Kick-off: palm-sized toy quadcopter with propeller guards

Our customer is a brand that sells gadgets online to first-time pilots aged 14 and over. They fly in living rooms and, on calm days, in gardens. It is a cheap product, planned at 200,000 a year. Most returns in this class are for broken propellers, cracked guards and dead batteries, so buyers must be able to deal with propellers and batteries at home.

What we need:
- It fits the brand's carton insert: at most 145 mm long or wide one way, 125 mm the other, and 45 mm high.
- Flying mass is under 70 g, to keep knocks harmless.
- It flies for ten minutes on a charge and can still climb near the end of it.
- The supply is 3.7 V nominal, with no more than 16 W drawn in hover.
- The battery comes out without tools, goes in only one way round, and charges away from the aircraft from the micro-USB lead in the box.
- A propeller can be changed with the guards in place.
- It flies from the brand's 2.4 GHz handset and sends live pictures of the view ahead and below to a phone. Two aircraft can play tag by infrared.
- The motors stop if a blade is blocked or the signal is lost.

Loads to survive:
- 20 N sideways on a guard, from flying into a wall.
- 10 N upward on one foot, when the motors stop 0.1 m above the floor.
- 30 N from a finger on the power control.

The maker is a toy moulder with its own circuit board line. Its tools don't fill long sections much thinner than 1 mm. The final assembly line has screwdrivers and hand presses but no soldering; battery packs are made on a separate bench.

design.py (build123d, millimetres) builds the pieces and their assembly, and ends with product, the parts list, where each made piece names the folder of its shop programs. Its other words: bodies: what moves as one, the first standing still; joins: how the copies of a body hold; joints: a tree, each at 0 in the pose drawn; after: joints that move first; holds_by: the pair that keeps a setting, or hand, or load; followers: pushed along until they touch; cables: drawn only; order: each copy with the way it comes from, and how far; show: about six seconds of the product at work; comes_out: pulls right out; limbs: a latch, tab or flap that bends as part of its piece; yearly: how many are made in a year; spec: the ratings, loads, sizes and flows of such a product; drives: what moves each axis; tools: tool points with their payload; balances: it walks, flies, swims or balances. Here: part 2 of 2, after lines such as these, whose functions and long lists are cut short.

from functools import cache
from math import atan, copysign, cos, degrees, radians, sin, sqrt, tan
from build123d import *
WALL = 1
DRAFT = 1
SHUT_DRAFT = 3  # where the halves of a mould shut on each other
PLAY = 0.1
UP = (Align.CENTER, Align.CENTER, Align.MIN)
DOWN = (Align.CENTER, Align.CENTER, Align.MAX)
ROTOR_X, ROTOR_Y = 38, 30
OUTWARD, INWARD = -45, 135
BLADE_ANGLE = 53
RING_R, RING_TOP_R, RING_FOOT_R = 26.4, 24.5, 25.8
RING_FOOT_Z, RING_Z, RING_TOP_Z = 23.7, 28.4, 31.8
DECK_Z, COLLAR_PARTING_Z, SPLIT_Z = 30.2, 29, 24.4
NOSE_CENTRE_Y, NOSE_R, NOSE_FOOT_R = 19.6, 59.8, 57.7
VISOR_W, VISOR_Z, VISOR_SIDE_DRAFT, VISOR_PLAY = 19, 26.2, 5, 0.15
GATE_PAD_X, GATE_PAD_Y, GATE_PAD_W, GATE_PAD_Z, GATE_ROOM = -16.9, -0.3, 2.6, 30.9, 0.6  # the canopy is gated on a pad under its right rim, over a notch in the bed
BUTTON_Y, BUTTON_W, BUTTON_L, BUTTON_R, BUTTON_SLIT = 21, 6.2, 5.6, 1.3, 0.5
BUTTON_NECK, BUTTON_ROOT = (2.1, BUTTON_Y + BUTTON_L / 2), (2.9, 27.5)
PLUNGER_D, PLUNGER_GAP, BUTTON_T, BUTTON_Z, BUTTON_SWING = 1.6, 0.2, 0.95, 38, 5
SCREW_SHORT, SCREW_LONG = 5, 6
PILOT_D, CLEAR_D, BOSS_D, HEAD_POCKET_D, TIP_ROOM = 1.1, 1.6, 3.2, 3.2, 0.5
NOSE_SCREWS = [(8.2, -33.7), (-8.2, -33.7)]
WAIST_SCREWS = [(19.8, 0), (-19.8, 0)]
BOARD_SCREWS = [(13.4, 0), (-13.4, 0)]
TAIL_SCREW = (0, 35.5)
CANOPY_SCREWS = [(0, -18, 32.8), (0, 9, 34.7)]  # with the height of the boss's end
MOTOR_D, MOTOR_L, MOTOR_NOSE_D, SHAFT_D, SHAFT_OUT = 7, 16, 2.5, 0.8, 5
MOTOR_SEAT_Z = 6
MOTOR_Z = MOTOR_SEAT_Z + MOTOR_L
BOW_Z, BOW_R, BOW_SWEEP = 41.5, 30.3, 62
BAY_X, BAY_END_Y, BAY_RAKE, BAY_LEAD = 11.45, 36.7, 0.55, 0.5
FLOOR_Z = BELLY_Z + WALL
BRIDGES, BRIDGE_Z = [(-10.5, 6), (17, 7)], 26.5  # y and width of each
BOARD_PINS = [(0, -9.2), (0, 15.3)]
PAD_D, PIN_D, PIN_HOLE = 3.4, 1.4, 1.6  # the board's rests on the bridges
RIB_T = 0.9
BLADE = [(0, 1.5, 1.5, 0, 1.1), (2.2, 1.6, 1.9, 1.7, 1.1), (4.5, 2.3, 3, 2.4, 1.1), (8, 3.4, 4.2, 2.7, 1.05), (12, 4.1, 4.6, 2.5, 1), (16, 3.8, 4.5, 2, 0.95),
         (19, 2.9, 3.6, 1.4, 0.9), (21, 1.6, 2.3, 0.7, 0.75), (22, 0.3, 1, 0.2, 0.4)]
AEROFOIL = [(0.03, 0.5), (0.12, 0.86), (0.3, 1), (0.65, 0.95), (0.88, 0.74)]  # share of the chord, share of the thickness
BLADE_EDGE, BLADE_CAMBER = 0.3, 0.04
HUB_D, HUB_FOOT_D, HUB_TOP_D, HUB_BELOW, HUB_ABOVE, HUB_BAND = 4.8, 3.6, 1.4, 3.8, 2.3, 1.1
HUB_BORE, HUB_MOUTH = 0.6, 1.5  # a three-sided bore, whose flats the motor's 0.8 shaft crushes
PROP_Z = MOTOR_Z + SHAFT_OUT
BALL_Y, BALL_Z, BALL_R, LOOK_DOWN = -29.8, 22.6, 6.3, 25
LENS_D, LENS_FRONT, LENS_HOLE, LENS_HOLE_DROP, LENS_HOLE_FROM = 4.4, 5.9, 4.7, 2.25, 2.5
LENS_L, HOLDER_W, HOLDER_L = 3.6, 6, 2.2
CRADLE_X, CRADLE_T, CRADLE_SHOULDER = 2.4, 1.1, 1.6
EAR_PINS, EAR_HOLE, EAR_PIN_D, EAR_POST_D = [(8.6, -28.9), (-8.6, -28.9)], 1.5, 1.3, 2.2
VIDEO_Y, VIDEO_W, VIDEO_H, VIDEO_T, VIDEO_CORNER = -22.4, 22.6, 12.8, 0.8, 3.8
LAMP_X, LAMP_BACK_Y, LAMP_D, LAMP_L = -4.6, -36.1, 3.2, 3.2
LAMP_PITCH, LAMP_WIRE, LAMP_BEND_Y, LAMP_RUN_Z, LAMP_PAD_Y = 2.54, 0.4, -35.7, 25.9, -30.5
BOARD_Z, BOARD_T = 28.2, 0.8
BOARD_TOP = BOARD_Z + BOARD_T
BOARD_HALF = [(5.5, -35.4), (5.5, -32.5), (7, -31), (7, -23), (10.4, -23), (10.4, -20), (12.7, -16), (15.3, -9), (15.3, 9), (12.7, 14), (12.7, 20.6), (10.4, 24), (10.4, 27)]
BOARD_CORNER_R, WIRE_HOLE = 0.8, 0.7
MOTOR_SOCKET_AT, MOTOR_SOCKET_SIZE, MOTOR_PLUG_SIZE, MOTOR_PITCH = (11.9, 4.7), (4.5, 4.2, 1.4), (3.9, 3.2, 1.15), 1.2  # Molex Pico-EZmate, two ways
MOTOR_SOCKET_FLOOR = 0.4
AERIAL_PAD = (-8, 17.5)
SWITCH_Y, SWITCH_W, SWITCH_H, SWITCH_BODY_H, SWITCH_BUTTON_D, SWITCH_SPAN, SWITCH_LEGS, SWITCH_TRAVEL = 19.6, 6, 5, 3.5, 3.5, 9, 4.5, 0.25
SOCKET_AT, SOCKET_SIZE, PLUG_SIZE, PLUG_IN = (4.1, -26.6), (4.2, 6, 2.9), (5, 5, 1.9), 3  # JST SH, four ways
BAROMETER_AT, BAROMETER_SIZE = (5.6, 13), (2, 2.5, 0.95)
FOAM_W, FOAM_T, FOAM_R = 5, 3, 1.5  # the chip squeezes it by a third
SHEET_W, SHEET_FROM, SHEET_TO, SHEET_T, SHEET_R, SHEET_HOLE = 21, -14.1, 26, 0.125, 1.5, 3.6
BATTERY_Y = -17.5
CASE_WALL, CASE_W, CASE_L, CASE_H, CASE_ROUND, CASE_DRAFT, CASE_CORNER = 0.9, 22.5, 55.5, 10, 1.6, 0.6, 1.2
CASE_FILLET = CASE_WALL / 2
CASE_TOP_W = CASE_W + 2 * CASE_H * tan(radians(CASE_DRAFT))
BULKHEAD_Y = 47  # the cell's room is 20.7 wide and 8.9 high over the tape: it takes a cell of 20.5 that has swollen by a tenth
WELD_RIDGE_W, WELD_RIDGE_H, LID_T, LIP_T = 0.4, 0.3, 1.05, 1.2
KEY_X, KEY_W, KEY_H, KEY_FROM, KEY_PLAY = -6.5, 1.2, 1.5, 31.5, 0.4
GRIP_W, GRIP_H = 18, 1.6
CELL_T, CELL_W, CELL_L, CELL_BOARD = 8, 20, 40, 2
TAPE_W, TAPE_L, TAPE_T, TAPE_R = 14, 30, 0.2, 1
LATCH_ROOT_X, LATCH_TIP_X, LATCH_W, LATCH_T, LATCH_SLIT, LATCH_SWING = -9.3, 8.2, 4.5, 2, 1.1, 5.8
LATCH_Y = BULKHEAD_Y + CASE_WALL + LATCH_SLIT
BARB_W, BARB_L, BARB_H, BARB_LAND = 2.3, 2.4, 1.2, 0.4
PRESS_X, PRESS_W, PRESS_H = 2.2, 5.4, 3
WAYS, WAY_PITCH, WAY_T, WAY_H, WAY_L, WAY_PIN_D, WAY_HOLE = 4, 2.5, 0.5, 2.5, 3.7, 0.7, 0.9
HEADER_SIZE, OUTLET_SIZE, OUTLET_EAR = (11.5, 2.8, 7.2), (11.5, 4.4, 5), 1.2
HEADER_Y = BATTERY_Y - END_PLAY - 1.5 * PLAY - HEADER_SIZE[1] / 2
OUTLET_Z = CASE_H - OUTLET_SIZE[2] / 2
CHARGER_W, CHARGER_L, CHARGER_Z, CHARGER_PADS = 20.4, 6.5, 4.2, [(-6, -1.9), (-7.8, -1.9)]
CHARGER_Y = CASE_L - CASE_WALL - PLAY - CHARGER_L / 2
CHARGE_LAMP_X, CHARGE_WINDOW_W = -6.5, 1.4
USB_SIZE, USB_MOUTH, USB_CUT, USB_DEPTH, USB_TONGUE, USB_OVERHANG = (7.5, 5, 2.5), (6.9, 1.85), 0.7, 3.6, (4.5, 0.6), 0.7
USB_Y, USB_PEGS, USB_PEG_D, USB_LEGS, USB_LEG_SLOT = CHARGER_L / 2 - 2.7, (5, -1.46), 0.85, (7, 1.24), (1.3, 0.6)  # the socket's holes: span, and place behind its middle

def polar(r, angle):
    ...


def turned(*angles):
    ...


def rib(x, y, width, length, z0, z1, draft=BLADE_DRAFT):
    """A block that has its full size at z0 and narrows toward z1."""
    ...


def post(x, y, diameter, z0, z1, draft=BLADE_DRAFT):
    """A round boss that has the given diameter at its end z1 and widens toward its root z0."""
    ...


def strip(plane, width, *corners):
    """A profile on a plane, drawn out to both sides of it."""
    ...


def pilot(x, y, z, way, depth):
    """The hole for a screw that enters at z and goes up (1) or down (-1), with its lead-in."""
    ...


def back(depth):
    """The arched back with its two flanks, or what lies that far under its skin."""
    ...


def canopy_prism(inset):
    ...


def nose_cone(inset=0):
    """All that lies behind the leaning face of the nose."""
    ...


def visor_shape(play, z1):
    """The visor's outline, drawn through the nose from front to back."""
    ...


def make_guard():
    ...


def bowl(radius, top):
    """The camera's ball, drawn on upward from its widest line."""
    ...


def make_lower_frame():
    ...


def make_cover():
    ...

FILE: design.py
@cache
def make_canopy():
    with BuildPart() as bosses:
        for x, y, z in CANOPY_SCREWS:
            add(post(x, y, BOSS_D, DECK_Z + 12, z))
        add(back(WALL / 2), mode=Mode.INTERSECT)
    with BuildPart() as room:
        add(back(WALL))
        add(rib(GATE_PAD_X - 2, GATE_PAD_Y, 4, GATE_PAD_W, GATE_PAD_Z, GATE_PAD_Z + 3, -SHUT_DRAFT), mode=Mode.SUBTRACT)
    with BuildPart() as canopy:
        add(back(0))
        add(canopy_prism(0), mode=Mode.INTERSECT)
        add(room.part, mode=Mode.SUBTRACT)
        add(bosses.part)
        for x, y, z in CANOPY_SCREWS:
            add(pilot(x, y, z, 1, SCREW_SHORT - WALL), mode=Mode.SUBTRACT)
    return canopy.part


VISOR_BACK_R = NOSE_FOOT_R - WALL - 0.05


@cache
def make_visor():
    with BuildPart() as flange:  # lies behind the nose's wall
        with Locations((0, NOSE_CENTRE_Y - VISOR_BACK_R, VISOR_Z + VISOR_PLAY)):
            Box(VISOR_W + 2, 6, DECK_Z - VISOR_Z - 2 * VISOR_PLAY, align=UP)
        with Locations((0, NOSE_CENTRE_Y, DECK_Z)):
            Cylinder(VISOR_BACK_R, 20, mode=Mode.INTERSECT)
    with BuildPart() as visor:
        add(visor_shape(VISOR_PLAY, DECK_Z - VISOR_PLAY))
        add(nose_cone(), mode=Mode.INTERSECT)
        add(flange.part)
        with Locations((0, NOSE_CENTRE_Y, DECK_Z)):
            Cylinder(VISOR_BACK_R - WALL, 20, mode=Mode.SUBTRACT)
    return visor.part


LENS_AXIS = Rot(90 + LOOK_DOWN, 0, 0)  # its z is the line of sight


def in_camera(ahead, up):
    """y and z of a point that lies so far along the line of sight and above it."""
    point = (LENS_AXIS * Pos(0, up, ahead)).position
    return point.Y, point.Z


def lens_hole(length):
    # it runs straight ahead, as its slide does, and clears the slanting barrel
    return Solid.make_cylinder(LENS_HOLE / 2, length, Plane((0, -LENS_HOLE_FROM, -LENS_HOLE_DROP), z_dir=(0, -1, 0)))


def make_camera_housing():
    rim, face, floor = SPLIT_Z + WALL - BALL_Z, LENS_FRONT - LENS_L, -HOLDER_W / 2
    with BuildPart() as cradle:  # two notched ribs set the holder's depth, aim and horizon, and two cheeks lead it in
        heel, cheek = in_camera(face - HOLDER_L - 0.4, floor), HOLDER_W / 2 + PLAY
        for side in (1, -1):
            add(strip(Plane.YZ.offset(side * CRADLE_X), CRADLE_T, heel, in_camera(face, floor), in_camera(face, floor + CRADLE_SHOULDER),
                      in_camera(BALL_R, floor + CRADLE_SHOULDER), (-BALL_R, -BALL_R), (heel[0] + 0.2, -BALL_R)))
            add(strip(Plane.XZ.offset(-in_camera(face - HOLDER_L / 2, 0)[0]), CRADLE_T,
                      *[(side * x, z) for x, z in ((cheek - 0.05, -BALL_R), (BALL_R, -BALL_R), (BALL_R, 0.5), (cheek + 0.55, 0.5), (cheek + 0.05, -0.2))]))
        add(bowl(BALL_R - WALL / 2, rim), mode=Mode.INTERSECT)
    with BuildPart() as housing:
        add(bowl(BALL_R, rim))
        # ears, located by the frame's pins and clamped by the nose screws
        with BuildSketch(Plane.XY.offset(rim - WALL)):
            for (x, y), (pin_x, pin_y) in zip(NOSE_SCREWS, EAR_PINS):
                corners = [(0, 0), (x, y - BALL_Y), (pin_x, pin_y - BALL_Y)]
                for a, b in zip(corners, corners[1:] + corners[:1]):
                    SlotCenterPoint((Vector(a) + Vector(b)) / 2, b, BOSS_D + 0.4)
            with Locations(*[(x, y - BALL_Y) for x, y in NOSE_SCREWS]):
                Circle(CLEAR_D / 2, mode=Mode.SUBTRACT)
            with Locations(*[(x, y - BALL_Y) for x, y in EAR_PINS]):
                Circle(EAR_HOLE / 2, mode=Mode.SUBTRACT)
        extrude(amount=WALL)
        add(bowl(BALL_R - WALL, rim), mode=Mode.SUBTRACT)
        add(cradle.part)
        add(lens_hole(BALL_R), mode=Mode.SUBTRACT)
    return housing.part


# ---------------------------------------------------------------- propellers

def camber(row, share):
    """The point on the middle line of a clockwise blade's section, at that share of the chord behind its nose."""
    lead, trail, rise = row[1:4]
    chord = lead + trail
    return share * chord - lead, rise * (lead / chord - share) + 4 * BLADE_CAMBER * chord * share * (1 - share) * bool(rise)


def propeller(hand):
    """Two blades on a domed hub, round-nosed and thinning to the trailing edge. hand: 1 turns clockwise seen from above, -1 the other way."""
    with BuildPart() as blade:
        for row in BLADE:
            upper = [(share, part * row[4] / 2) for share, part in AEROFOIL] + [(1, BLADE_EDGE / 2)]
            stations = [(share, -off) for share, off in upper[::-1]] + [(0, 0)] + upper
            skin = [(hand * camber(row, share)[0], camber(row, share)[1] + off) for share, off in stations]
            with BuildSketch(Plane.YZ.offset(row[0])):
                with BuildLine():
                    add(Edge.make_spline([Vector(p) for p in skin], parameters=[copysign(sqrt(share), off) for share, off in stations]))
                    Line(skin[-1], skin[0])
                make_face()
        loft()
        split(bisect_by=Plane.YZ.offset(SHAFT_D), keep=Keep.TOP)
    with BuildPart() as part:
        with BuildSketch(Plane.XZ):
            with BuildLine():
                Polyline((HUB_TOP_D / 2, HUB_ABOVE), (0, HUB_ABOVE), (0, HUB_MOUTH / 2 - HUB_BELOW), (HUB_MOUTH / 2, -HUB_BELOW),
                         (HUB_FOOT_D / 2, -HUB_BELOW), (HUB_D / 2, -HUB_BAND), (HUB_D / 2, HUB_BAND))
                RadiusArc((HUB_D / 2, HUB_BAND), (HUB_TOP_D / 2, HUB_ABOVE), -HUB_D / 2.4)
            make_face()
        revolve(axis=Axis.Z)
        with BuildSketch():
            RegularPolygon(HUB_BORE / 2, 3, major_radius=False)
        extrude(amount=-HUB_BELOW, mode=Mode.SUBTRACT)
        with turned(0, 180):
            add(blade.part)
    return part.part


def make_propeller_a():
    return propeller(1)


def make_propeller_b():
    return propeller(-1)


# ---------------------------------------------------------------- battery module

WAY_PLACES = [(k - (WAYS - 1) / 2) * WAY_PITCH for k in range(WAYS)]


def case(inset, y0, y1):
    """The tray's outside from y0 to y1, or the room that far inside it. Its front corners are cut back to find the bay."""
    corner, lean = (CASE_CORNER - 0.4 * inset) * (y0 < CASE_CORNER), (CASE_H - inset) * tan(radians(CASE_DRAFT))
    with BuildPart() as shape:
        add(rib(0, (y0 + y1) / 2, CASE_TOP_W - 2 * inset, y1 - y0 + lean, CASE_H, inset, CASE_DRAFT))
        fillet(shape.edges().filter_by(Axis.Y).group_by(Axis.Z)[0], CASE_ROUND - inset)
        for side in (1, -1) if corner else ():
            at = Vector(side * (CASE_TOP_W / 2 - inset - corner), y0 - lean / 2, CASE_H)
            split(bisect_by=Plane(at, z_dir=(side, -0.6, -0.015)), keep=Keep.BOTTOM)
    return shape.part


def case_rooms():
    """For the cell and for the charging board, rounded where they meet the end walls."""
    rooms = []
    for y0, y1 in ((CASE_WALL, BULKHEAD_Y), (BULKHEAD_Y + CASE_WALL, CASE_L - CASE_WALL)):
        with BuildPart() as room:
            add(case(CASE_WALL, y0, y1))
            ends = room.faces().filter_by(lambda face: abs(face.normal_at().Y) > 0.4)
            fillet(ends.edges().filter_by(lambda edge: edge.center().Z < CASE_H - PLAY), CASE_FILLET)
        rooms.append(room.part)
    return rooms


def case_notches():
    """Open to the rim: for the blade socket, the USB socket, the charge lamp and the two charging leads."""
    deck, tail = CHARGER_Z + BOARD_T, CASE_L - CASE_WALL / 2
    places = [(0, CASE_WALL / 2, OUTLET_SIZE[0] + 2 * PLAY, CASE_H - OUTLET_SIZE[2]), (0, tail, USB_SIZE[0] + 2 * PLAY, deck - PLAY),
              (CHARGE_LAMP_X, tail, CHARGE_WINDOW_W, deck), (-CELL_W / 2 + 1.4, BULKHEAD_Y + CASE_WALL / 2, 2.4, CASE_H - 1.4)]
    return [rib(x, y, width, CASE_WALL + 0.4, z, CASE_H + 1, -SHUT_DRAFT) for x, y, width, z in places]


def latch_slit():
    y0, y1, end = LATCH_Y - LATCH_SLIT + PLAY, LATCH_Y + LATCH_W + LATCH_SLIT - PLAY, LATCH_TIP_X + LATCH_SLIT - PLAY
    return strip(Plane.XY, 2 * LATCH_T + 0.2, (LATCH_ROOT_X, y0), (end, y0), (end, y1), (LATCH_ROOT_X, y1), (LATCH_ROOT_X, LATCH_Y + LATCH_W),
                 (LATCH_TIP_X, LATCH_Y + LATCH_W), (LATCH_TIP_X, LATCH_Y), (LATCH_ROOT_X, LATCH_Y))


def press_hollow():
    return rib(PRESS_X, LATCH_Y + LATCH_W / 2, PRESS_W - 2.4, LATCH_W - 2.4, LATCH_T, WALL - PRESS_H, DRAFT)


def make_battery_tray():
    middle, rim = LATCH_Y + LATCH_W / 2, (CASE_TOP_W - CASE_WALL) / 2
    with BuildPart() as tray:
        add(case(0, 0, CASE_L))
        chamfer(tray.faces().sort_by(Axis.Z)[0].edges().filter_by(Axis.X).sort_by(Axis.Y)[0], BAY_LEAD)
        add(case_rooms(), mode=Mode.SUBTRACT)
        # the ridge that starts the weld, and melts into it
        ridge = [(-WELD_RIDGE_W / 2, CASE_H), (WELD_RIDGE_W / 2, CASE_H), (0, CASE_H + WELD_RIDGE_H)]
        for side in (1, -1):
            add(strip(Plane((side * rim, CASE_L / 2, 0), x_dir=(1, 0, 0), z_dir=(0, -1, 0)), CASE_L - 5, *ridge))
        for y in (CASE_WALL / 2, BULKHEAD_Y + CASE_WALL / 2, CASE_L - CASE_WALL / 2):
            add(strip(Plane((0, y, 0), x_dir=(0, 1, 0), z_dir=(1, 0, 0)), CELL_W - 0.6, *ridge))
        add(case_notches(), mode=Mode.SUBTRACT)
        for side in (1, -1):
            # ribs behind the blade socket's ears take the push of the blades, and ledges carry the charging board
            start = OUTLET_SIZE[0] / 2 + 2 * PLAY
            add(rib(side * (start + rim) / 2, CASE_WALL + OUTLET_EAR + 2 * PLAY + RIB_T / 2, rim - start, RIB_T + 0.1, CASE_WALL / 2, CASE_H - 1, CASE_DRAFT))
            add(rib(side * (rim - LATCH_ROOT_X) / 2, middle, rim + LATCH_ROOT_X, LATCH_W + 2 * LATCH_SLIT + CASE_WALL, CASE_WALL / 2 + 0.3, CHARGER_Z, CASE_DRAFT))
        # the latch, with its barb and its hollow button
        with Locations((LATCH_ROOT_X - 0.2, middle, 0)):
            Box(LATCH_TIP_X - LATCH_ROOT_X + 0.2, LATCH_W, LATCH_T, align=(Align.MIN, Align.CENTER, Align.MIN))
        add(latch_slit(), mode=Mode.SUBTRACT)
        catch = LATCH_Y + BARB_L
        add(strip(Plane.YZ.offset(LATCH_TIP_X - BARB_W / 2), BARB_W, (LATCH_Y, 0), (catch, 0), (catch, -BARB_H), (catch - BARB_LAND, -BARB_H)))
        add(rib(PRESS_X, middle, PRESS_W, LATCH_W, 0, -PRESS_H, 3))
        add(press_hollow(), mode=Mode.SUBTRACT)
        # the key, off centre and pointed, and the lip that a finger pulls on
        side = [(KEY_W / 2, BULKHEAD_Y), (KEY_W / 2, KEY_FROM + 2), (0.3, KEY_FROM)]
        add(strip(Plane.XY.offset(-KEY_H / 2), KEY_H, *[(KEY_X + x, y) for x, y in side], *[(KEY_X - x, y) for x, y in side[::-1]]))
        add(rib(0, CASE_L - CASE_WALL / 2 - 0.05, GRIP_W, CASE_WALL, 0, -GRIP_H, CASE_DRAFT))
    return tray.part


def make_battery_lid():
    inside, deck = CASE_TOP_W / 2 - CASE_WALL - PLAY, CHARGER_Z + BOARD_T - CASE_H
    half = [(CASE_TOP_W / 2, CASE_L), (CASE_TOP_W / 2, CASE_CORNER / 0.6), (CASE_TOP_W / 2 - CASE_CORNER, 0)]
    with BuildPart() as lid:
        with BuildSketch():
            Polygon(*half[::-1], *[(-x, y) for x, y in half], align=None)
        extrude(amount=LID_T)
        chamfer(lid.faces().sort_by(Axis.Z)[-1].edges().sort_by(Axis.Y)[0], BAY_LEAD)
        # lips locate it ahead of the cell and behind it; the rear ones and a tab hold the charging board down
        for side in (1, -1):
            add(rib(side * (inside - LIP_T / 2), OUTLET_SIZE[1] + CELL_BOARD / 2 - 0.6, LIP_T, 2, 0, -0.8, 3))
            add(rib(side * (inside - LIP_T / 2), CHARGER_Y, LIP_T, CHARGER_L - 2 * CASE_FILLET, 0, deck, CASE_DRAFT))
        add(rib(0, CASE_L - LIP_T / 2, USB_SIZE[0], LIP_T, 0, deck + USB_SIZE[2] + PLAY, CASE_DRAFT))
    return lid.part


def make_battery_socket():
    """Its slots are funnels, and close on both faces of each blade."""
    width, depth, height = OUTLET_SIZE
    with BuildPart() as body:
        Box(*OUTLET_SIZE, align=(Align.CENTER, Align.MIN, Align.CENTER))
        with Locations((0, CASE_WALL + PLAY + OUTLET_EAR / 2, 0)):
            Box(width + 2 * OUTLET_EAR, OUTLET_EAR, height)
        slot = [(WAY_T / 2 + 0.65, 0), (WAY_T / 2, 1.2), (WAY_T / 2, WAY_L + 0.2)]
        with Locations(*[(x, 0, 0) for x in WAY_PLACES]):
            add(strip(Plane.XY, WAY_H + 1.3, *slot, *[(-x, y) for x, y in slot[::-1]]), mode=Mode.SUBTRACT)
    return body.part


def make_battery_header():
    """It hangs under the flight board on four pins, with its blades toward the tail."""
    face, level = HEADER_SIZE[1] / 2, FLOOR_Z + OUTLET_Z - BOARD_Z
    blade = [(WAY_T / 2, face), (WAY_T / 2, face + WAY_L - 0.5), (0.08, face + WAY_L)]
    with BuildPart() as body:
        Box(*HEADER_SIZE, align=DOWN)
        with Locations(*[(x, 0, 0) for x in WAY_PLACES]):
            Cylinder(WAY_PIN_D / 2, BOARD_T + 0.7, align=UP)
            add(strip(Plane.XY.offset(level), WAY_H, *blade, *[(-x, y) for x, y in blade[::-1]]))
    return body.part


def make_charging_board():
    with BuildPart() as board:
        with BuildSketch():
            RectangleRounded(CHARGER_W, CHARGER_L, BOARD_CORNER_R)
            with Locations(*CHARGER_PADS):
                Circle(WIRE_HOLE / 2, mode=Mode.SUBTRACT)
            with Locations((0, USB_Y + USB_PEGS[1])), GridLocations(USB_PEGS[0], 0, 2, 1):
                Circle(USB_PEG_D / 2, mode=Mode.SUBTRACT)
            with Locations((0, USB_Y + USB_LEGS[1])), GridLocations(USB_LEGS[0], 0, 2, 1):
                SlotOverall(*USB_LEG_SLOT, rotation=90, mode=Mode.SUBTRACT)
        extrude(amount=BOARD_T)
    return board.part


def make_usb_socket():
    """USB micro-B, with its mouth at y = 0."""
    (width, height), level = USB_MOUTH, USB_SIZE[2] / 2
    half = [(width / 2, height / 2), (width / 2, USB_CUT - height / 2), (width / 2 - USB_CUT, -height / 2)]
    with BuildPart() as shell:
        Box(*USB_SIZE, align=(Align.CENTER, Align.MAX, Align.MIN))
        with BuildSketch(Plane.XZ):
            with Locations((0, level)):
                Polygon(*half[::-1], *[(-x, z) for x, z in half], align=None)
        extrude(amount=USB_DEPTH, mode=Mode.SUBTRACT)
        with Locations((0, -USB_DEPTH, level + 0.1)):
            Box(USB_TONGUE[0], USB_DEPTH - 0.9, USB_TONGUE[1], align=(Align.CENTER, Align.MIN, Align.CENTER))
    return shell.part


def make_cell_tape():
    with BuildPart() as tape:
        with BuildSketch():
            RectangleRounded(TAPE_W, TAPE_L, TAPE_R)
        extrude(amount=TAPE_T)
    return tape.part


def make_cell():
    with BuildPart() as cell:
        with Locations((0, CELL_BOARD + CELL_L / 2, 0)):
            Box(CELL_W, CELL_L, CELL_T, align=UP)
        fillet(cell.edges().filter_by(Axis.Y), 0.3 * CELL_T)
        chamfer(cell.faces().sort_by(Axis.Y)[-1].edges(), 0.4)
    return cell.part


def make_cell_protection():
    with BuildPart() as board:
        with Locations((0, CELL_BOARD / 2, CELL_T / 2)):
            Box(CELL_W - 1.5, CELL_BOARD, 0.9 * CELL_T)
        fillet(board.edges().filter_by(Axis.X).group_by(Axis.Y)[0], 0.6)
    return board.part


# ---------------------------------------------------------------- boards and what sits on them

BOARD_OUTLINE = BOARD_HALF + [(-x, y) for x, y in BOARD_HALF[::-1]]
QUARTERS = [(1, -1), (-1, -1), (-1, 1), (1, 1)]  # front left, front right, rear right, rear left
LAMP_PADS = [(LAMP_X + side * LAMP_PITCH / 2, LAMP_PAD_Y) for side in (1, -1)]


def make_flight_board():
    with BuildPart() as board:
        with BuildSketch() as plan:
            Polygon(*BOARD_OUTLINE, align=None)
            fillet(plan.vertices(), BOARD_CORNER_R)
            with Locations(*BOARD_SCREWS):
                Circle(CLEAR_D / 2, mode=Mode.SUBTRACT)
            with Locations(*BOARD_PINS):
                Circle(PIN_HOLE / 2, mode=Mode.SUBTRACT)
            with Locations(*LAMP_PADS, AERIAL_PAD):
                Circle(WIRE_HOLE / 2, mode=Mode.SUBTRACT)
            with Locations(*[(x, HEADER_Y) for x in WAY_PLACES]):
                Circle(WAY_HOLE / 2, mode=Mode.SUBTRACT)
        extrude(amount=BOARD_T)
    return board.part


def make_insulating_sheet():
    with BuildPart() as sheet:
        with BuildSketch():
            with Locations((0, (SHEET_FROM + SHEET_TO) / 2)):
                RectangleRounded(SHEET_W, SHEET_TO - SHEET_FROM, SHEET_R)
            with Locations(*BOARD_PINS):
                Circle(SHEET_HOLE / 2, mode=Mode.SUBTRACT)
        extrude(amount=SHEET_T)
    return sheet.part


def make_barometer():
    with BuildPart() as sensor:
        Box(*BAROMETER_SIZE, align=UP)
        with Locations((0, BAROMETER_SIZE[1] / 4, BAROMETER_SIZE[2])):
            Hole(0.15, 0.2)  # its air port
    return sensor.part


def make_barometer_foam():
    with BuildPart() as foam:
        with BuildSketch():
            RectangleRounded(FOAM_W, FOAM_W, FOAM_R)
        extrude(amount=FOAM_T)
    return foam.part


def make_switch_body():
    side = SWITCH_W / 2
    leg = [(side - 0.3, 1), (side - 0.3, 1.3), (side + 0.7, 1.3), (side + 0.7, 0.3), (SWITCH_SPAN / 2, 0.3), (SWITCH_SPAN / 2, 0), (side + 0.4, 0), (side + 0.4, 1)]
    with BuildPart() as body:
        Box(SWITCH_W, SWITCH_W, SWITCH_BODY_H, align=UP)
        with Locations((0, 0, SWITCH_BODY_H)):
            Cylinder(SWITCH_BUTTON_D / 2 + 0.1, 2.6, mode=Mode.SUBTRACT)
        for y in (-SWITCH_LEGS / 2, SWITCH_LEGS / 2):
            with BuildSketch(Plane.XZ.offset(y)):
                Polygon(*leg[::-1], align=None)
                mirror(about=Plane.YZ)
            extrude(amount=0.35, both=True)
    return body.part


def make_switch_button():
    with BuildPart() as button:
        with Locations((0, 0, SWITCH_H)):
            Cylinder(SWITCH_BUTTON_D / 2, SWITCH_H - SWITCH_BODY_H + 0.8, align=DOWN)
        chamfer(button.faces().sort_by(Axis.Z)[-1].edges(), 0.15)
    return button.part


def make_motor_socket():
    """Open at the top, and toward +x for the leads; a rib at the closed end keys the plug."""
    length, width, _ = MOTOR_PLUG_SIZE
    with BuildPart() as socket:
        Box(*MOTOR_SOCKET_SIZE, align=UP)
        with Locations((0, 0, MOTOR_SOCKET_FLOOR)):
            Box(length, width - 0.04, 2, align=UP, mode=Mode.SUBTRACT)
            with Locations((length / 2, 0)):
                Box(2, MOTOR_PITCH + 1, 2, align=UP, mode=Mode.SUBTRACT)
        with Locations((-length / 2, 0)):
            Box(1, 0.4, MOTOR_SOCKET_SIZE[2], align=UP)
    return socket.part


def make_motor_plug():
    with BuildPart() as plug:
        Box(*MOTOR_PLUG_SIZE, align=UP)
        chamfer(plug.edges().group_by(Axis.Z)[0], 0.2)
        with Locations((-MOTOR_PLUG_SIZE[0] / 2, 0)):
            Box(1.2, 0.5, 2, align=UP, mode=Mode.SUBTRACT)
    return plug.part


def make_infrared_lamp():
    """A 3 mm lamp in a black sleeve; its legs are bent over the camera's ball and up into the flight board."""
    with BuildPart() as lamp:
        with Locations(Location((0, LAMP_BACK_Y, SPLIT_Z), (90, 0, 0))):
            Cylinder(LAMP_D / 2, LAMP_L, align=UP)
        fillet(lamp.edges().sort_by(Axis.Y)[0], LAMP_D / 2 - 0.3)
        for side in (1, -1):
            with BuildSketch(Plane.YZ.offset(side * LAMP_PITCH / 2)):
                with BuildLine():
                    FilletPolyline((LAMP_BACK_Y - 0.5, SPLIT_Z), (LAMP_BEND_Y, SPLIT_Z), (LAMP_BEND_Y, LAMP_RUN_Z), (LAMP_PAD_Y, LAMP_RUN_Z), (LAMP_PAD_Y, BOARD_TOP + 0.5), radius=0.35)
                trace(line_width=LAMP_WIRE)
            extrude(amount=LAMP_WIRE / 2, both=True)
    return lamp.part


def make_video_socket():
    with BuildPart() as socket:
        Box(*SOCKET_SIZE, align=UP)
        with Locations((SOCKET_SIZE[0] / 2, 0, SOCKET_SIZE[2] / 2)):
            Box(2 * PLUG_IN, PLUG_SIZE[1] - 0.04, PLUG_SIZE[2] - 0.02, mode=Mode.SUBTRACT)
    return socket.part


def make_video_plug():
    with BuildPart() as plug:
        Box(*PLUG_SIZE, align=(Align.MIN, Align.CENTER, Align.CENTER))
        with Locations((PLUG_SIZE[0] - 0.4, 0, 0)):
            Box(0.8, SOCKET_SIZE[1], PLUG_SIZE[2])
    return plug.part


def make_video_board():
    with BuildPart() as board:
        with BuildSketch(Plane.XZ.offset(-VIDEO_T / 2)) as plan:
            Rectangle(VIDEO_W, VIDEO_H, align=(Align.CENTER, Align.MIN))
            chamfer(plan.vertices().group_by(Axis.Y)[0], VIDEO_CORNER)
        extrude(amount=VIDEO_T)
        # Wi-Fi chip, memory and crystal
        for x, z, width, height in ((-3, 6, 6, 6), (4, 4, 4, 3), (4, 8.5, 3.2, 2.5)):
            with Locations((x, VIDEO_T / 2 + 0.45, z)):
                Box(width, 0.9, height)
    return board.part


def make_camera():
    with BuildPart() as camera:
        with Locations((0, 0, LENS_FRONT)):
            Cylinder(LENS_D / 2, LENS_L, align=DOWN)
            chamfer(camera.edges().group_by(Axis.Z)[-1], 0.2)
        with Locations((0, 0, LENS_FRONT)):
            Cone(0.7, LENS_D / 2 - 0.7, 0.5, align=DOWN, mode=Mode.SUBTRACT)
        with Locations((0, 0, LENS_FRONT - LENS_L)):
            Box(HOLDER_W, HOLDER_W, HOLDER_L, align=DOWN)
    return camera.part


# ---------------------------------------------------------------- motor and screws

def make_motor_can():
    with BuildPart() as can:
        Cylinder(MOTOR_D / 2, MOTOR_L, align=DOWN)
        fillet(can.edges().group_by(Axis.Z)[-1], 0.2)
        Cylinder(MOTOR_NOSE_D / 2, 0.5, align=UP)
        with Locations((0, 0, -MOTOR_L)):
            Cylinder(MOTOR_D / 2 - 0.5, 0.8, mode=Mode.SUBTRACT)  # the brush cap lies inside the rim
        with PolarLocations(0.3 * MOTOR_D, 3, 90):
            Hole(0.35, 0.6)
        with Locations((0, 0, 0.5)):
            Hole(SHAFT_D / 2 + 0.03, MOTOR_L - 1.5)
    return can.part


def make_motor_shaft():
    with BuildPart() as shaft:
        with Locations((0, 0, SHAFT_OUT)):
            Cylinder(SHAFT_D / 2, SHAFT_OUT + MOTOR_L - 3, align=DOWN)
        chamfer(shaft.edges().group_by(Axis.Z)[-1], 0.1)
    return shaft.part


def screw(length):
    """Thread-forming pan head screw 1.4 with a cross recess."""
    with BuildPart() as part:
        with BuildSketch(Plane.XZ):
            Polygon((0, -length), (0.15, -length), (0.7, 1.12 - length), (0.7, 0), (1.35, 0), (1.35, 0.67), (0.95, 1.16), (0, 1.16), align=None)
        revolve(axis=Axis.Z)
        with Locations((0, 0, 1.16)):
            Box(1.4, 0.35, 1.2, mode=Mode.SUBTRACT)
            Box(0.35, 1.4, 1.2, mode=Mode.SUBTRACT)
    return part.part

def make_short_screw():
    return screw(SCREW_SHORT)


def make_long_screw():
    return screw(SCREW_LONG)


ROTORS = [(sx * ROTOR_X, sy * ROTOR_Y) for sx, sy in QUARTERS]
BATTERY = Pos(0, BATTERY_Y, FLOOR_Z)
CELL = BATTERY * Pos(0, OUTLET_SIZE[1], CASE_WALL + TAPE_T)
CHARGER = BATTERY * Pos(0, CHARGER_Y, CHARGER_Z)
MOTOR_SOCKETS = [Location((sx * MOTOR_SOCKET_AT[0], sy * MOTOR_SOCKET_AT[1], BOARD_TOP), (0, 0, 90 - 90 * sx)) for sx, sy in QUARTERS]
BALL = Pos(0, BALL_Y, BALL_Z)
SWITCH = Pos(0, SWITCH_Y, BOARD_TOP)
SOCKET = Pos(*SOCKET_AT, BOARD_TOP)
PLUG = SOCKET * Pos(SOCKET_SIZE[0] / 2 - PLUG_IN, 0, SOCKET_SIZE[2] / 2)
FROM_BELOW = (180, 0, 0)

if __name__ == "__main__":
    can, shaft, prop_a, prop_b = make_motor_can(), make_motor_shaft(), make_propeller_a(), make_propeller_b()
    short_screw, long_screw, motor_socket, motor_plug = make_short_screw(), make_long_screw(), make_motor_socket(), make_motor_plug()
    assembly = Compound(children=[
        Location() * make_lower_frame(),  # Lower frame-1
        Location() * make_guard(),  # Guard-1
        Location() * make_cover(),  # Cover-1
        Location() * make_canopy(),  # Canopy-1
        Location() * make_visor(),  # Visor-1
        BALL * make_camera_housing(),  # Camera housing-1
        BALL * LENS_AXIS * make_camera(),  # Camera-1
        Pos(0, VIDEO_Y, FLOOR_Z) * make_video_board(),  # Video board-1
        *[Pos(x, y, MOTOR_Z) * can for x, y in ROTORS],  # Motor can
        *[Pos(x, y, MOTOR_Z) * shaft for x, y in ROTORS],  # Motor shaft
        *[Location((x, y, PROP_Z), (0, 0, BLADE_ANGLE)) * prop_a for x, y in ROTORS[0::2]],  # Propeller A
        *[Location((x, y, PROP_Z), (0, 0, -BLADE_ANGLE)) * prop_b for x, y in ROTORS[1::2]],  # Propeller B
        Pos(0, 0, BRIDGE_Z + WALL) * make_insulating_sheet(),  # Insulating sheet-1
        Pos(0, 0, BOARD_Z) * make_flight_board(),  # Flight board-1
        Pos(0, HEADER_Y, BOARD_Z) * make_battery_header(),  # Battery header-1
        *[place * motor_socket for place in MOTOR_SOCKETS],  # Motor socket
        *[place * Pos(0, 0, MOTOR_SOCKET_FLOOR) * motor_plug for place in MOTOR_SOCKETS],  # Motor plug
        Pos(LAMP_X, 0, 0) * make_infrared_lamp(),  # Infrared lamp-1
        SWITCH * make_switch_body(),  # Switch body-1
        SWITCH * make_switch_button(),  # Switch button-1
        SOCKET * make_video_socket(),  # Video socket-1
        PLUG * make_video_plug(),  # Video plug-1
        Pos(*BAROMETER_AT, BOARD_TOP) * make_barometer(),  # Barometer-1
        Pos(*BAROMETER_AT, BOARD_TOP) * make_barometer_foam(),  # Barometer foam-1
        BATTERY * make_battery_tray(),  # Battery tray-1
        BATTERY * Pos(0, 0, CASE_H) * make_battery_lid(),  # Battery lid-1
        BATTERY * Pos(0, 0, OUTLET_Z) * make_battery_socket(),  # Battery socket-1
        CHARGER * make_charging_board(),  # Charging board-1
        CHARGER * Pos(0, CHARGER_L / 2 + USB_OVERHANG, BOARD_T) * make_usb_socket(),  # USB socket-1
        CELL * Pos(0, CELL_BOARD + CELL_L / 2, -TAPE_T) * make_cell_tape(),  # Cell tape-1
        CELL * make_cell(),  # Cell-1
        CELL * make_cell_protection(),  # Cell protection-1
        *[Pos(x, y, BOARD_TOP) * short_screw for x, y in BOARD_SCREWS],  # Short screw
        *[Location((x, y, z - WALL), FROM_BELOW) * short_screw for x, y, z in CANOPY_SCREWS],  # Short screw
        *[Location((x, y, SPLIT_Z - WALL), FROM_BELOW) * short_screw for x, y in WAIST_SCREWS],  # Short screw
        Location((*TAIL_SCREW, DECK_Z - WALL), FROM_BELOW) * short_screw,  # Short screw-7
        *[Location((x, y, SPLIT_Z - WALL), FROM_BELOW) * long_screw for x, y in NOSE_SCREWS],  # Long screw
    ])


# ---------------------------------------------------------------- wiring

def cable(diameter, finish, points, body="frame"):
    points = [Vector(p) for p in points]
    ways = [(points[min(k + 1, len(points) - 1)] - points[max(k - 1, 0)]).normalized() for k in range(len(points))]
    return {"d": diameter, "finish": finish, "through": [[body, [round(v, 2) for v in p], [round(v, 3) for v in way]] for p, way in zip(points, ways)]}


def motor_lead(sx, sy, lane, finish):
    """From the brush cap round the hollow foot, up the duct, along the arm, and in a loose bow round the board's edge to its plug."""
    bow = [(r, BOW_Z - sqrt((BOW_R - 0.5) ** 2 - r**2)) for r in (8.5, 12, 16, 20, 22.5)]
    way = [(-0.3, MOTOR_SEAT_Z + 0.4), (-0.25, 5.6), (0.35, 4.5), (1.6, 4.1), (2.8, 4.7), (3.8, 5.72), (4.3, 7.1), (4.3, 9), (4.45, 10.6), (5.2, 11.9), (6.5, 12.45),
           *bow, (24.8, 23.2), (27.5, 23.5), (29.5, 24.4), (30.8, 26)]
    across = polar(0.25 * (1 - 2 * lane), INWARD - 90)
    points = [(ROTOR_X + polar(r, INWARD)[0] - across[0], ROTOR_Y - polar(r, INWARD)[1] + across[1], z) for r, z in way]
    x, y, z = MOTOR_SOCKET_AT[0] + MOTOR_PLUG_SIZE[0] / 2, MOTOR_SOCKET_AT[1] + MOTOR_PITCH * (0.5 - lane), BOARD_TOP + MOTOR_SOCKET_FLOOR + 0.5
    points += [(x + 2.3, y + 1, z - 2.4), (x + 2.1, y + 0.2, z - 1), (x + 1.1, y, z - 0.1), (x, y, z)]
    return cable(0.5, finish, [(sx * x, sy * y, z) for x, y, z in points])


def charging_lead(lane, finish):
    """From the protection board along the cell's rounded edge, through the bulkhead's notch and down into the charging board."""
    x, z, (pad_x, pad_y) = -CELL_W / 2 + 0.4 + 0.7 * lane, CASE_H - 0.8 + 0.3 * lane, CHARGER_PADS[1 - lane]
    y, deck = OUTLET_SIZE[1] + CELL_BOARD / 2, CHARGER_Z + BOARD_T
    way = [(x + 2, y, z - 0.6 - 0.3 * lane), (x + 1.3, y + 0.7, z + 0.2 - 0.1 * lane), (x, y + 4, z), (x, CASE_L / 2, z), (x, BULKHEAD_Y - 2, z), (x + 0.7, BULKHEAD_Y + 0.4, z),
           ((x + pad_x) / 2 + 0.5, CHARGER_Y + pad_y - 0.5, z - 0.5), (pad_x, CHARGER_Y + pad_y, deck + 1.8), (pad_x, CHARGER_Y + pad_y, deck)]
    return cable(0.6, finish, [(x, BATTERY_Y + y, FLOOR_Z + z) for x, y, z in way], "battery")


def video_lead(lane, finish):
    """From the plug over the edge of the flight board and down to the video board."""
    x, y, z = PLUG.position + (PLUG_SIZE[0], lane - 1.5, 0)
    end = (8.6, VIDEO_Y - VIDEO_T / 2, 27.2 - 0.6 * (3 - lane))
    return cable(0.4, finish, [(x, y, z), (x + 0.7, y, z - 0.1), (x + 2.1, y, z - 1.2), (x + 2, y - 0.2, end[2] + 1.4), (end[0] + 0.5, (y + end[1]) / 2 - 0.6, end[2] + 0.1), end])


SIGHT = (BALL * LENS_AXIS * Pos(0, 0, 1)).position - BALL.position
CAMERA_BACK = BALL.position + SIGHT * (LENS_FRONT - LENS_L - HOLDER_L)
# By blade elements, less a tenth for cages and struts, the four rotors lift 95 g at 35000 rpm and 1.1 mN m. At 59 g they hover at 27500 rpm and 0.7 mN m,
# and full throttle gives 1.6 times the weight on a fresh cell, 1.4 at 3.7 V and 1.3 at 3.5 V
MOTOR = "coreless motor 7 x 16, shaft 0.8, 3.7 V, 17000 rpm/V, 0.65 ohm"
MOTOR_RATED, MOTOR_PEAK, MOTOR_RPM = 0.0008, 0.0011, 35000  # N m; peak and speed are those with its propeller on a fresh cell
SWITCH_UNIT = "tactile switch PTS645SM50SMTR92, 6 x 6 x 5, surface mount, 1.6 N"
CELL_UNIT = "lithium polymer pouch cell 802040, 3.7 V, 650 mAh, 20 C, with 12 A protection board and thermistor"
BLACK, BLUE = "#25272b plastic", "#12a0dc plastic"
ROTOR_NAMES = ["front left rotor", "front right rotor", "rear right rotor", "rear left rotor"]
PROPELLERS = ["Propeller A-1", "Propeller B-1", "Propeller A-2", "Propeller B-2"]
SPIN = [-1, 1, -1, 1]
BATTERY_COPIES = ["Battery tray-1", "Battery lid-1", "Battery socket-1", "Charging board-1", "USB socket-1", "Cell tape-1", "Cell-1", "Cell protection-1"]
ABOVE, BELOW = [0, 0, 1], [0, 0, -1]


def all_rotors(*turns):
    return {name: 360 * count for name, count in zip(ROTOR_NAMES, turns)}


product = {
    "name": "Toy quadcopter with caged guard rings",
    "yearly": 200000,
    "balances": True,
    "pieces": {
        "Lower frame": {"folder": "lower_frame", "material": "PP", "finish": BLACK},
        "Guard": {"folder": "guard", "material": "PP", "finish": BLACK},
        "Cover": {"folder": "cover", "material": "ABS", "finish": "#34373c plastic"},
        "Canopy": {"folder": "canopy", "material": "ABS", "finish": BLUE},
        "Visor": {"folder": "visor", "material": "PC", "finish": "#59626b translucent plastic"},
        "Camera housing": {"folder": "camera_housing", "material": "ABS", "finish": BLACK},
        "Propeller A": {"folder": "propeller_a", "material": "PP", "finish": BLUE},
        "Propeller B": {"folder": "propeller_b", "material": "PP", "finish": BLUE},
        "Flight board": {"folder": "flight_board", "material": "FR4", "finish": "green"},
        "Charging board": {"folder": "charging_board", "material": "FR4", "finish": "green"},
        "Insulating sheet": {"folder": "insulating_sheet", "material": "PET", "finish": "clear"},
        "Barometer foam": {"folder": "barometer_foam", "material": "foam", "finish": "dark grey foam"},
        "Battery tray": {"folder": "battery_tray", "material": "ABS", "finish": BLACK},
        "Battery lid": {"folder": "battery_lid", "material": "ABS", "finish": BLACK},
        "Cell tape": {"folder": "cell_tape", "material": "foam", "finish": "white foam"},
        "Cell": {"bought": CELL_UNIT, "material": "cell in aluminium foil", "finish": "aluminium", "grams": 13},
        "Cell protection": {"bought": CELL_UNIT, "material": "polyimide tape over a board", "finish": "yellow", "grams": 0.5},
        "Motor can": {"bought": MOTOR, "material": "steel, nickel plated", "finish": "nickel", "grams": 2.5},
        "Motor shaft": {"bought": MOTOR, "material": "stainless steel", "finish": "steel", "grams": 0.07},
        "Camera": {"bought": "VGA camera module 6 x 6 with lens and flex tail", "material": "ABS and glass", "finish": "black plastic", "grams": 0.3},
        "Video board": {"bought": "Wi-Fi video transmitter module 2.4 GHz, 3.7 V, 0.7 W", "material": "FR4", "finish": "dark blue", "grams": 1.2},
        "Barometer": {"bought": "barometer chip BMP280, 3 V", "material": "steel lid on FR4", "finish": "steel", "grams": 0.012},
        "Switch body": {"bought": SWITCH_UNIT, "material": "pa6", "finish": "black plastic", "grams": 0.25},
        "Switch button": {"bought": SWITCH_UNIT, "material": "pom", "finish": "grey plastic", "grams": 0.034},
        "Video socket": {"bought": "JST SH socket SM04B-SRSS-TB, 4 ways, 1 A", "material": "pa6", "finish": "ivory plastic", "grams": 0.1},
        "Video plug": {"bought": "JST SH keyed plug SHR-04V-S, 4 ways, 1 A", "material": "pa6", "finish": "white plastic", "grams": 0.05},
        "Motor socket": {"bought": "Molex Pico-EZmate socket 78171-0002, 2 ways, 3 A", "material": "pa6", "finish": "black plastic", "grams": 0.03},
        "Motor plug": {"bought": "Molex Pico-EZmate keyed plug 78172-0002, 2 ways, 3 A", "material": "pa6", "finish": "black plastic", "grams": 0.025},
        "Battery header": {"bought": "blade battery header, pitch 2.5, 4 ways, 7 A a way, gold on nickel", "material": "pa6 and brass", "finish": "black plastic", "grams": 0.45},
        "Battery socket": {"bought": "blade battery socket, pitch 2.5, 4 ways, 7 A a way, gold on nickel", "material": "pa6 and phosphor bronze", "finish": "black plastic", "grams": 0.35},
        "USB socket": {"bought": "USB micro-B socket Molex 105017-0001, 5 V, 1.8 A", "material": "stainless steel 304", "finish": "nickel", "grams": 0.2},
        "Infrared lamp": {"bought": "infrared LED 3 mm, 940 nm, 20 mA, in a black sleeve", "material": "epoxy", "finish": "black plastic", "grams": 0.07},
        "Short screw": {"bought": f"TAPPING 1.4x{SCREW_SHORT}"},
        "Long screw": {"bought": f"TAPPING 1.4x{SCREW_LONG}"},
    },
    "bodies": {
        "frame": ["Lower frame-1"],
        **{name: [f"Motor shaft-{k + 1}", PROPELLERS[k]] for k, name in enumerate(ROTOR_NAMES)},
        "battery": BATTERY_COPIES,
        "switch": ["Switch button-1"],
    },
    "joins": [
        *[[f"Motor can-{k + 1}", "Lower frame-1", kind] for k in range(4) for kind in ("press", "snap")],
        ["Guard-1", "Lower frame-1", "press"],  # the eight tenons of the struts
        ["Guard-1", "Lower frame-1", "snap"],  # their clips, which a small screwdriver frees through the slots
        *[[PROPELLERS[k], f"Motor shaft-{k + 1}", "press"] for k in range(4)],
        ["Camera-1", "Camera housing-1", "glue"],  # a drop on each rib of the cradle, behind the lens
        ["Battery header-1", "Flight board-1", "solder"],
        ["Infrared lamp-1", "Flight board-1", "solder"],
        *[[f"Motor socket-{k}", "Flight board-1", "solder"] for k in (1, 2, 3, 4)],
        *[[f"Motor plug-{k}", f"Motor socket-{k}", "press"] for k in (1, 2, 3, 4)],  # friction locks
        ["Switch body-1", "Flight board-1", "solder"],
        ["Video socket-1", "Flight board-1", "solder"],
        ["Video plug-1", "Video socket-1", "press"],  # its contacts and friction lock hold it, and it pulls out by hand
        ["Barometer-1", "Flight board-1", "solder"],
        ["Barometer foam-1", "Cover-1", "glue"],  # its adhesive back is on the cover; its bare, open-celled face is pressed over the chip's air port
        ["Battery socket-1", "Cell protection-1", "solder"],
        ["USB socket-1", "Charging board-1", "solder"],
        ["Cell tape-1", "Battery tray-1", "glue"],  # the tape is self-adhesive on both faces
        ["Cell-1", "Cell tape-1", "glue"],
        ["Battery lid-1", "Battery tray-1", "weld"],  # ultrasonic; the ridge on the tray's rim is drawn as moulded
    ],
    "joints": [
        *[{"name": name, "type": "hinge", "on": "frame", "moves": name, "at": [x, y, MOTOR_Z], "axis": [0, 0, spin]} for name, (x, y), spin in zip(ROTOR_NAMES, ROTORS, SPIN)],
        {"name": "battery", "type": "slide", "on": "frame", "moves": "battery", "at": [0, 0, FLOOR_Z], "axis": [0, 1, 0], "range": [0, 60], "comes_out": True,
         "after": {"latch": LATCH_SWING}, "holds_by": ["Battery tray-1", "Lower frame-1"]},
        {"name": "switch", "type": "slide", "on": "frame", "moves": "switch", "at": [0, SWITCH_Y, BOARD_TOP + SWITCH_H], "axis": BELOW, "range": [0, SWITCH_TRAVEL],
         "holds_by": ["Switch button-1", "Switch body-1"]},  # it keeps no setting: its own dome springs it back
    ],
    "limbs": [
        {"name": "latch", "of": "Battery tray-1", "box": [[LATCH_ROOT_X + 0.1, LATCH_Y - 0.4, -PRESS_H - 1], [LATCH_TIP_X + 0.4, LATCH_Y + LATCH_W + 0.4, LATCH_T + 1]],
         "at": [LATCH_ROOT_X, BATTERY_Y + LATCH_Y + LATCH_W / 2, FLOOR_Z + LATCH_T / 2], "axis": [0, -1, 0], "range": [0, LATCH_SWING]},
        {"name": "button", "of": "Cover-1", "box": [[0.2 - BUTTON_W / 2, BUTTON_Y - BUTTON_L / 2 + 0.2, BOARD_TOP + SWITCH_H - 1], [BUTTON_W / 2 - 0.2, BUTTON_NECK[1] - 0.2, DECK_Z + 12]],
         "at": [0, BUTTON_NECK[1] + 1, BUTTON_Z], "axis": [1, 0, 0], "range": [0, BUTTON_SWING]},  # it bends along its whole neck, back to the root
    ],
    "followers": [{"joint": "switch", "between": ["Switch button-1", "button"], "toward": -1}],
    "drives": [{"joint": name, "by": [f"Motor can-{k + 1}", f"Motor shaft-{k + 1}"], "rated": MOTOR_RATED, "peak": MOTOR_PEAK, "speed": 6 * MOTOR_RPM, "brake": False}
               for k, name in enumerate(ROTOR_NAMES)],
    "tools": [{"on": "Camera-1", "at": list(BALL.position + SIGHT * LENS_FRONT), "payload_kg": 0}],
    # Rails
    #   VBAT  3.7 V, 4.2 A in hover, 8.7 A with all rotors at full speed: cell, protection board, blade socket and header (two blades a pole), flight board.
    #         The cell's board cuts off over 12 A (a short), when hot, and at 3.0 and 4.25 V. Key and socket let the module connect only one way round.
    #   VSW   3.7 V, 0.3 A: VBAT through Q5, which the button turns on and the controller holds; feeds regulator, lamps and video board.
    #   +3V0  3.0 V, 50 mA: regulator U5; feeds controller, radio, inertial sensor, barometer, current amplifiers, infrared lamp and its 38 kHz receiver.
    #   VBUS  5 V, 0.3 A: the USB socket in the module's tail feeds its charging board, and that the cell, through two leads and the protection board.
    # Loads
    #   Each motor: 1.3 A in hover, 2.1 A at full speed; plus (red or white, pin 1) on VBAT, minus on its MOSFET (Q1 to Q4), through its pair in the arm and a keyed plug. No brakes, no encoders.
    #     The controller reads each motor's current on a 20 mohm shunt (R21 to R24), through an amplifier (U7 to U10). A jammed rotor draws 4 A or more; over 3 A for 0.3 s, all four are cut.
    #   Video board: four wires to the plug (VSW, ground, serial line both ways). Camera: flex tail to the video board.
    #   Button: SW1 on the flight board. It doesn't break the motor current: it tells the controller, which lets Q5 go, and the gates' pull-downs stop the motors.
    "cables": [
        *[motor_lead(sx, sy, lane, colour) for (sx, sy), spin in zip(QUARTERS, SPIN)
          for lane, colour in enumerate(("red plastic", "blue plastic") if spin < 0 else ("black plastic", "white plastic"))],
        charging_lead(0, "black plastic"),
        charging_lead(1, "red plastic"),
        *[video_lead(lane, colour) for lane, colour in enumerate(("red plastic", "black plastic", "yellow plastic", "white plastic"))],
        cable(0.2, "amber plastic", [CAMERA_BACK, CAMERA_BACK - SIGHT * 1.2, (0, BALL_Y + 2.4, 22), (0, BALL_Y + 3.8, 22.4), (0, BALL_Y + 3.8, 24.6), (0, BALL_Y + 3.4, 26.4),
                                     (0, BALL_Y + 4.6, 27.4), (0, BALL_Y + 5.8, 26.9), (0, VIDEO_Y - VIDEO_T / 2, 26.6)]),
        cable(0.5, "white plastic", [(*AERIAL_PAD, BOARD_Z), (*AERIAL_PAD, BOARD_TOP + 1), (-7.6, 19.5, 32), (-6, 23.5, 32.5), (0, 26, 32.5), (6, 23.5, 32.5), (7, 17, 32.5)]),  # radio aerial, its end free
        cable(0.5, "black plastic", [(-8.6, VIDEO_Y - VIDEO_T / 2, 26), (-8.6, -24.2, 26.4), (-8.6, -25, 28.5), (-8.2, -24, 31), (-7.4, -20, 32.4), (-7, -11, 32.8), (-5, -6.5, 33), (1, -5.5, 33)]),  # Wi-Fi aerial, its end free
    ],
    "order": [
        {"put": ["Lower frame-1"]},
        *[{"put": [f"Motor can-{k}", f"Motor shaft-{k}"], "from": ABOVE, "travel": 25} for k in (1, 2, 3, 4)],
        {"group": "camera", "steps": [{"put": ["Camera housing-1"]}, {"put": ["Camera-1"], "path": [list(-SIGHT * 2.5), [0, 0, 12]]}]},
        {"put": ["@camera", "Video board-1"], "from": ABOVE, "travel": 20},  # together, as the flex tail joins them
        {"put": ["Insulating sheet-1"], "from": ABOVE, "travel": 10},
        {"group": "board", "steps": [
            {"put": ["Flight board-1"]},
            {"put": ["Switch body-1", "Switch button-1"], "from": ABOVE, "travel": 10},
            {"put": ["Video socket-1", "Barometer-1", *[f"Motor socket-{k}" for k in (1, 2, 3, 4)]], "from": ABOVE, "travel": 10},
            {"put": ["Battery header-1", "Infrared lamp-1"], "from": BELOW, "travel": 10}]},
        {"put": ["@board"], "from": ABOVE, "travel": 20},
        {"put": ["Short screw-1", "Short screw-2"], "from": ABOVE, "travel": 10},
        {"put": [f"Motor plug-{k}" for k in (1, 2, 3, 4)], "from": ABOVE, "travel": 3},
        {"put": ["Video plug-1"], "from": [1, 0, 0], "travel": 6},
        {"put": PROPELLERS, "from": ABOVE, "travel": 15},  # a spare goes in from below, between two struts, with the guard on
        {"put": ["Guard-1"], "from": ABOVE, "travel": 25},
        {"put": ["Visor-1"], "from": ABOVE, "travel": 15},
        {"group": "top", "steps": [
            {"put": ["Cover-1"]},
            {"put": ["Canopy-1"], "from": ABOVE, "travel": 15},
            {"put": ["Short screw-3", "Short screw-4"], "from": BELOW, "travel": 12},
            {"put": ["Barometer foam-1"], "from": BELOW, "travel": 10}]},
        {"put": ["@top"], "from": ABOVE, "travel": 20},
        # only now is it turned over: the cover's bosses keep the camera's ears on their pins
        {"put": ["Long screw-1", "Long screw-2", "Short screw-5", "Short screw-6", "Short screw-7"], "from": BELOW, "travel": 30},
        {"group": "battery", "steps": [
            {"put": ["Battery tray-1"]},
            {"put": ["Cell tape-1"], "from": ABOVE, "travel": 12},
            {"group": "cell", "steps": [{"put": ["Cell-1", "Cell protection-1"]}, {"put": ["Battery socket-1"], "from": [0, -1, 0], "travel": 6}]},
            {"group": "charger", "steps": [{"put": ["Charging board-1"]}, {"put": ["USB socket-1"], "from": ABOVE, "travel": 6}]},
            {"put": ["@cell", "@charger"], "from": ABOVE, "travel": 12},  # together, with the two leads soldered between them
            {"put": ["Battery lid-1"], "from": ABOVE, "travel": 8}]},
        {"put": ["@battery"], "from": [0, 1, 0], "travel": 60},
    ],
    "show": [
        {"move": {"button": BUTTON_SWING}, "seconds": 0.3},  # switch on
        {"move": {"button": 0}, "light": True, "seconds": 0.3},
        {"move": all_rotors(2, 2, 2, 2), "seconds": 1.2},  # spin up
        {"move": all_rotors(8, 8, 8, 8), "seconds": 1.5, "steady": True},  # climb
        {"move": all_rotors(12, 12, 15, 15), "seconds": 1.4, "steady": True},  # the rear pair faster: forward
        {"move": all_rotors(19, 16, 22, 19), "seconds": 1.4, "steady": True},  # one diagonal faster: yaw
    ],
    "spec": {
        "size": [130, 110, 40], "grams": 52, "volts": 3.7, "watts": 16, "run_hours": 0.17,
        "loads": [
            # one foot's share when the motors stop 0.1 m above the floor, a bump against a wall, and a finger on the button
            {"on": "Lower frame-1", "newtons": 10, "way": ABOVE, "at": [ROTOR_X, -ROTOR_Y, 0]},
            {"on": "Guard-1", "newtons": 20, "way": [-1, 0, 0], "at": [ROTOR_X + RING_R, -ROTOR_Y, RING_Z - 1]},
            {"on": "Switch body-1", "newtons": 30, "way": BELOW, "at": [0, SWITCH_Y, BOARD_TOP + SWITCH_BODY_H]},
        ]},
}
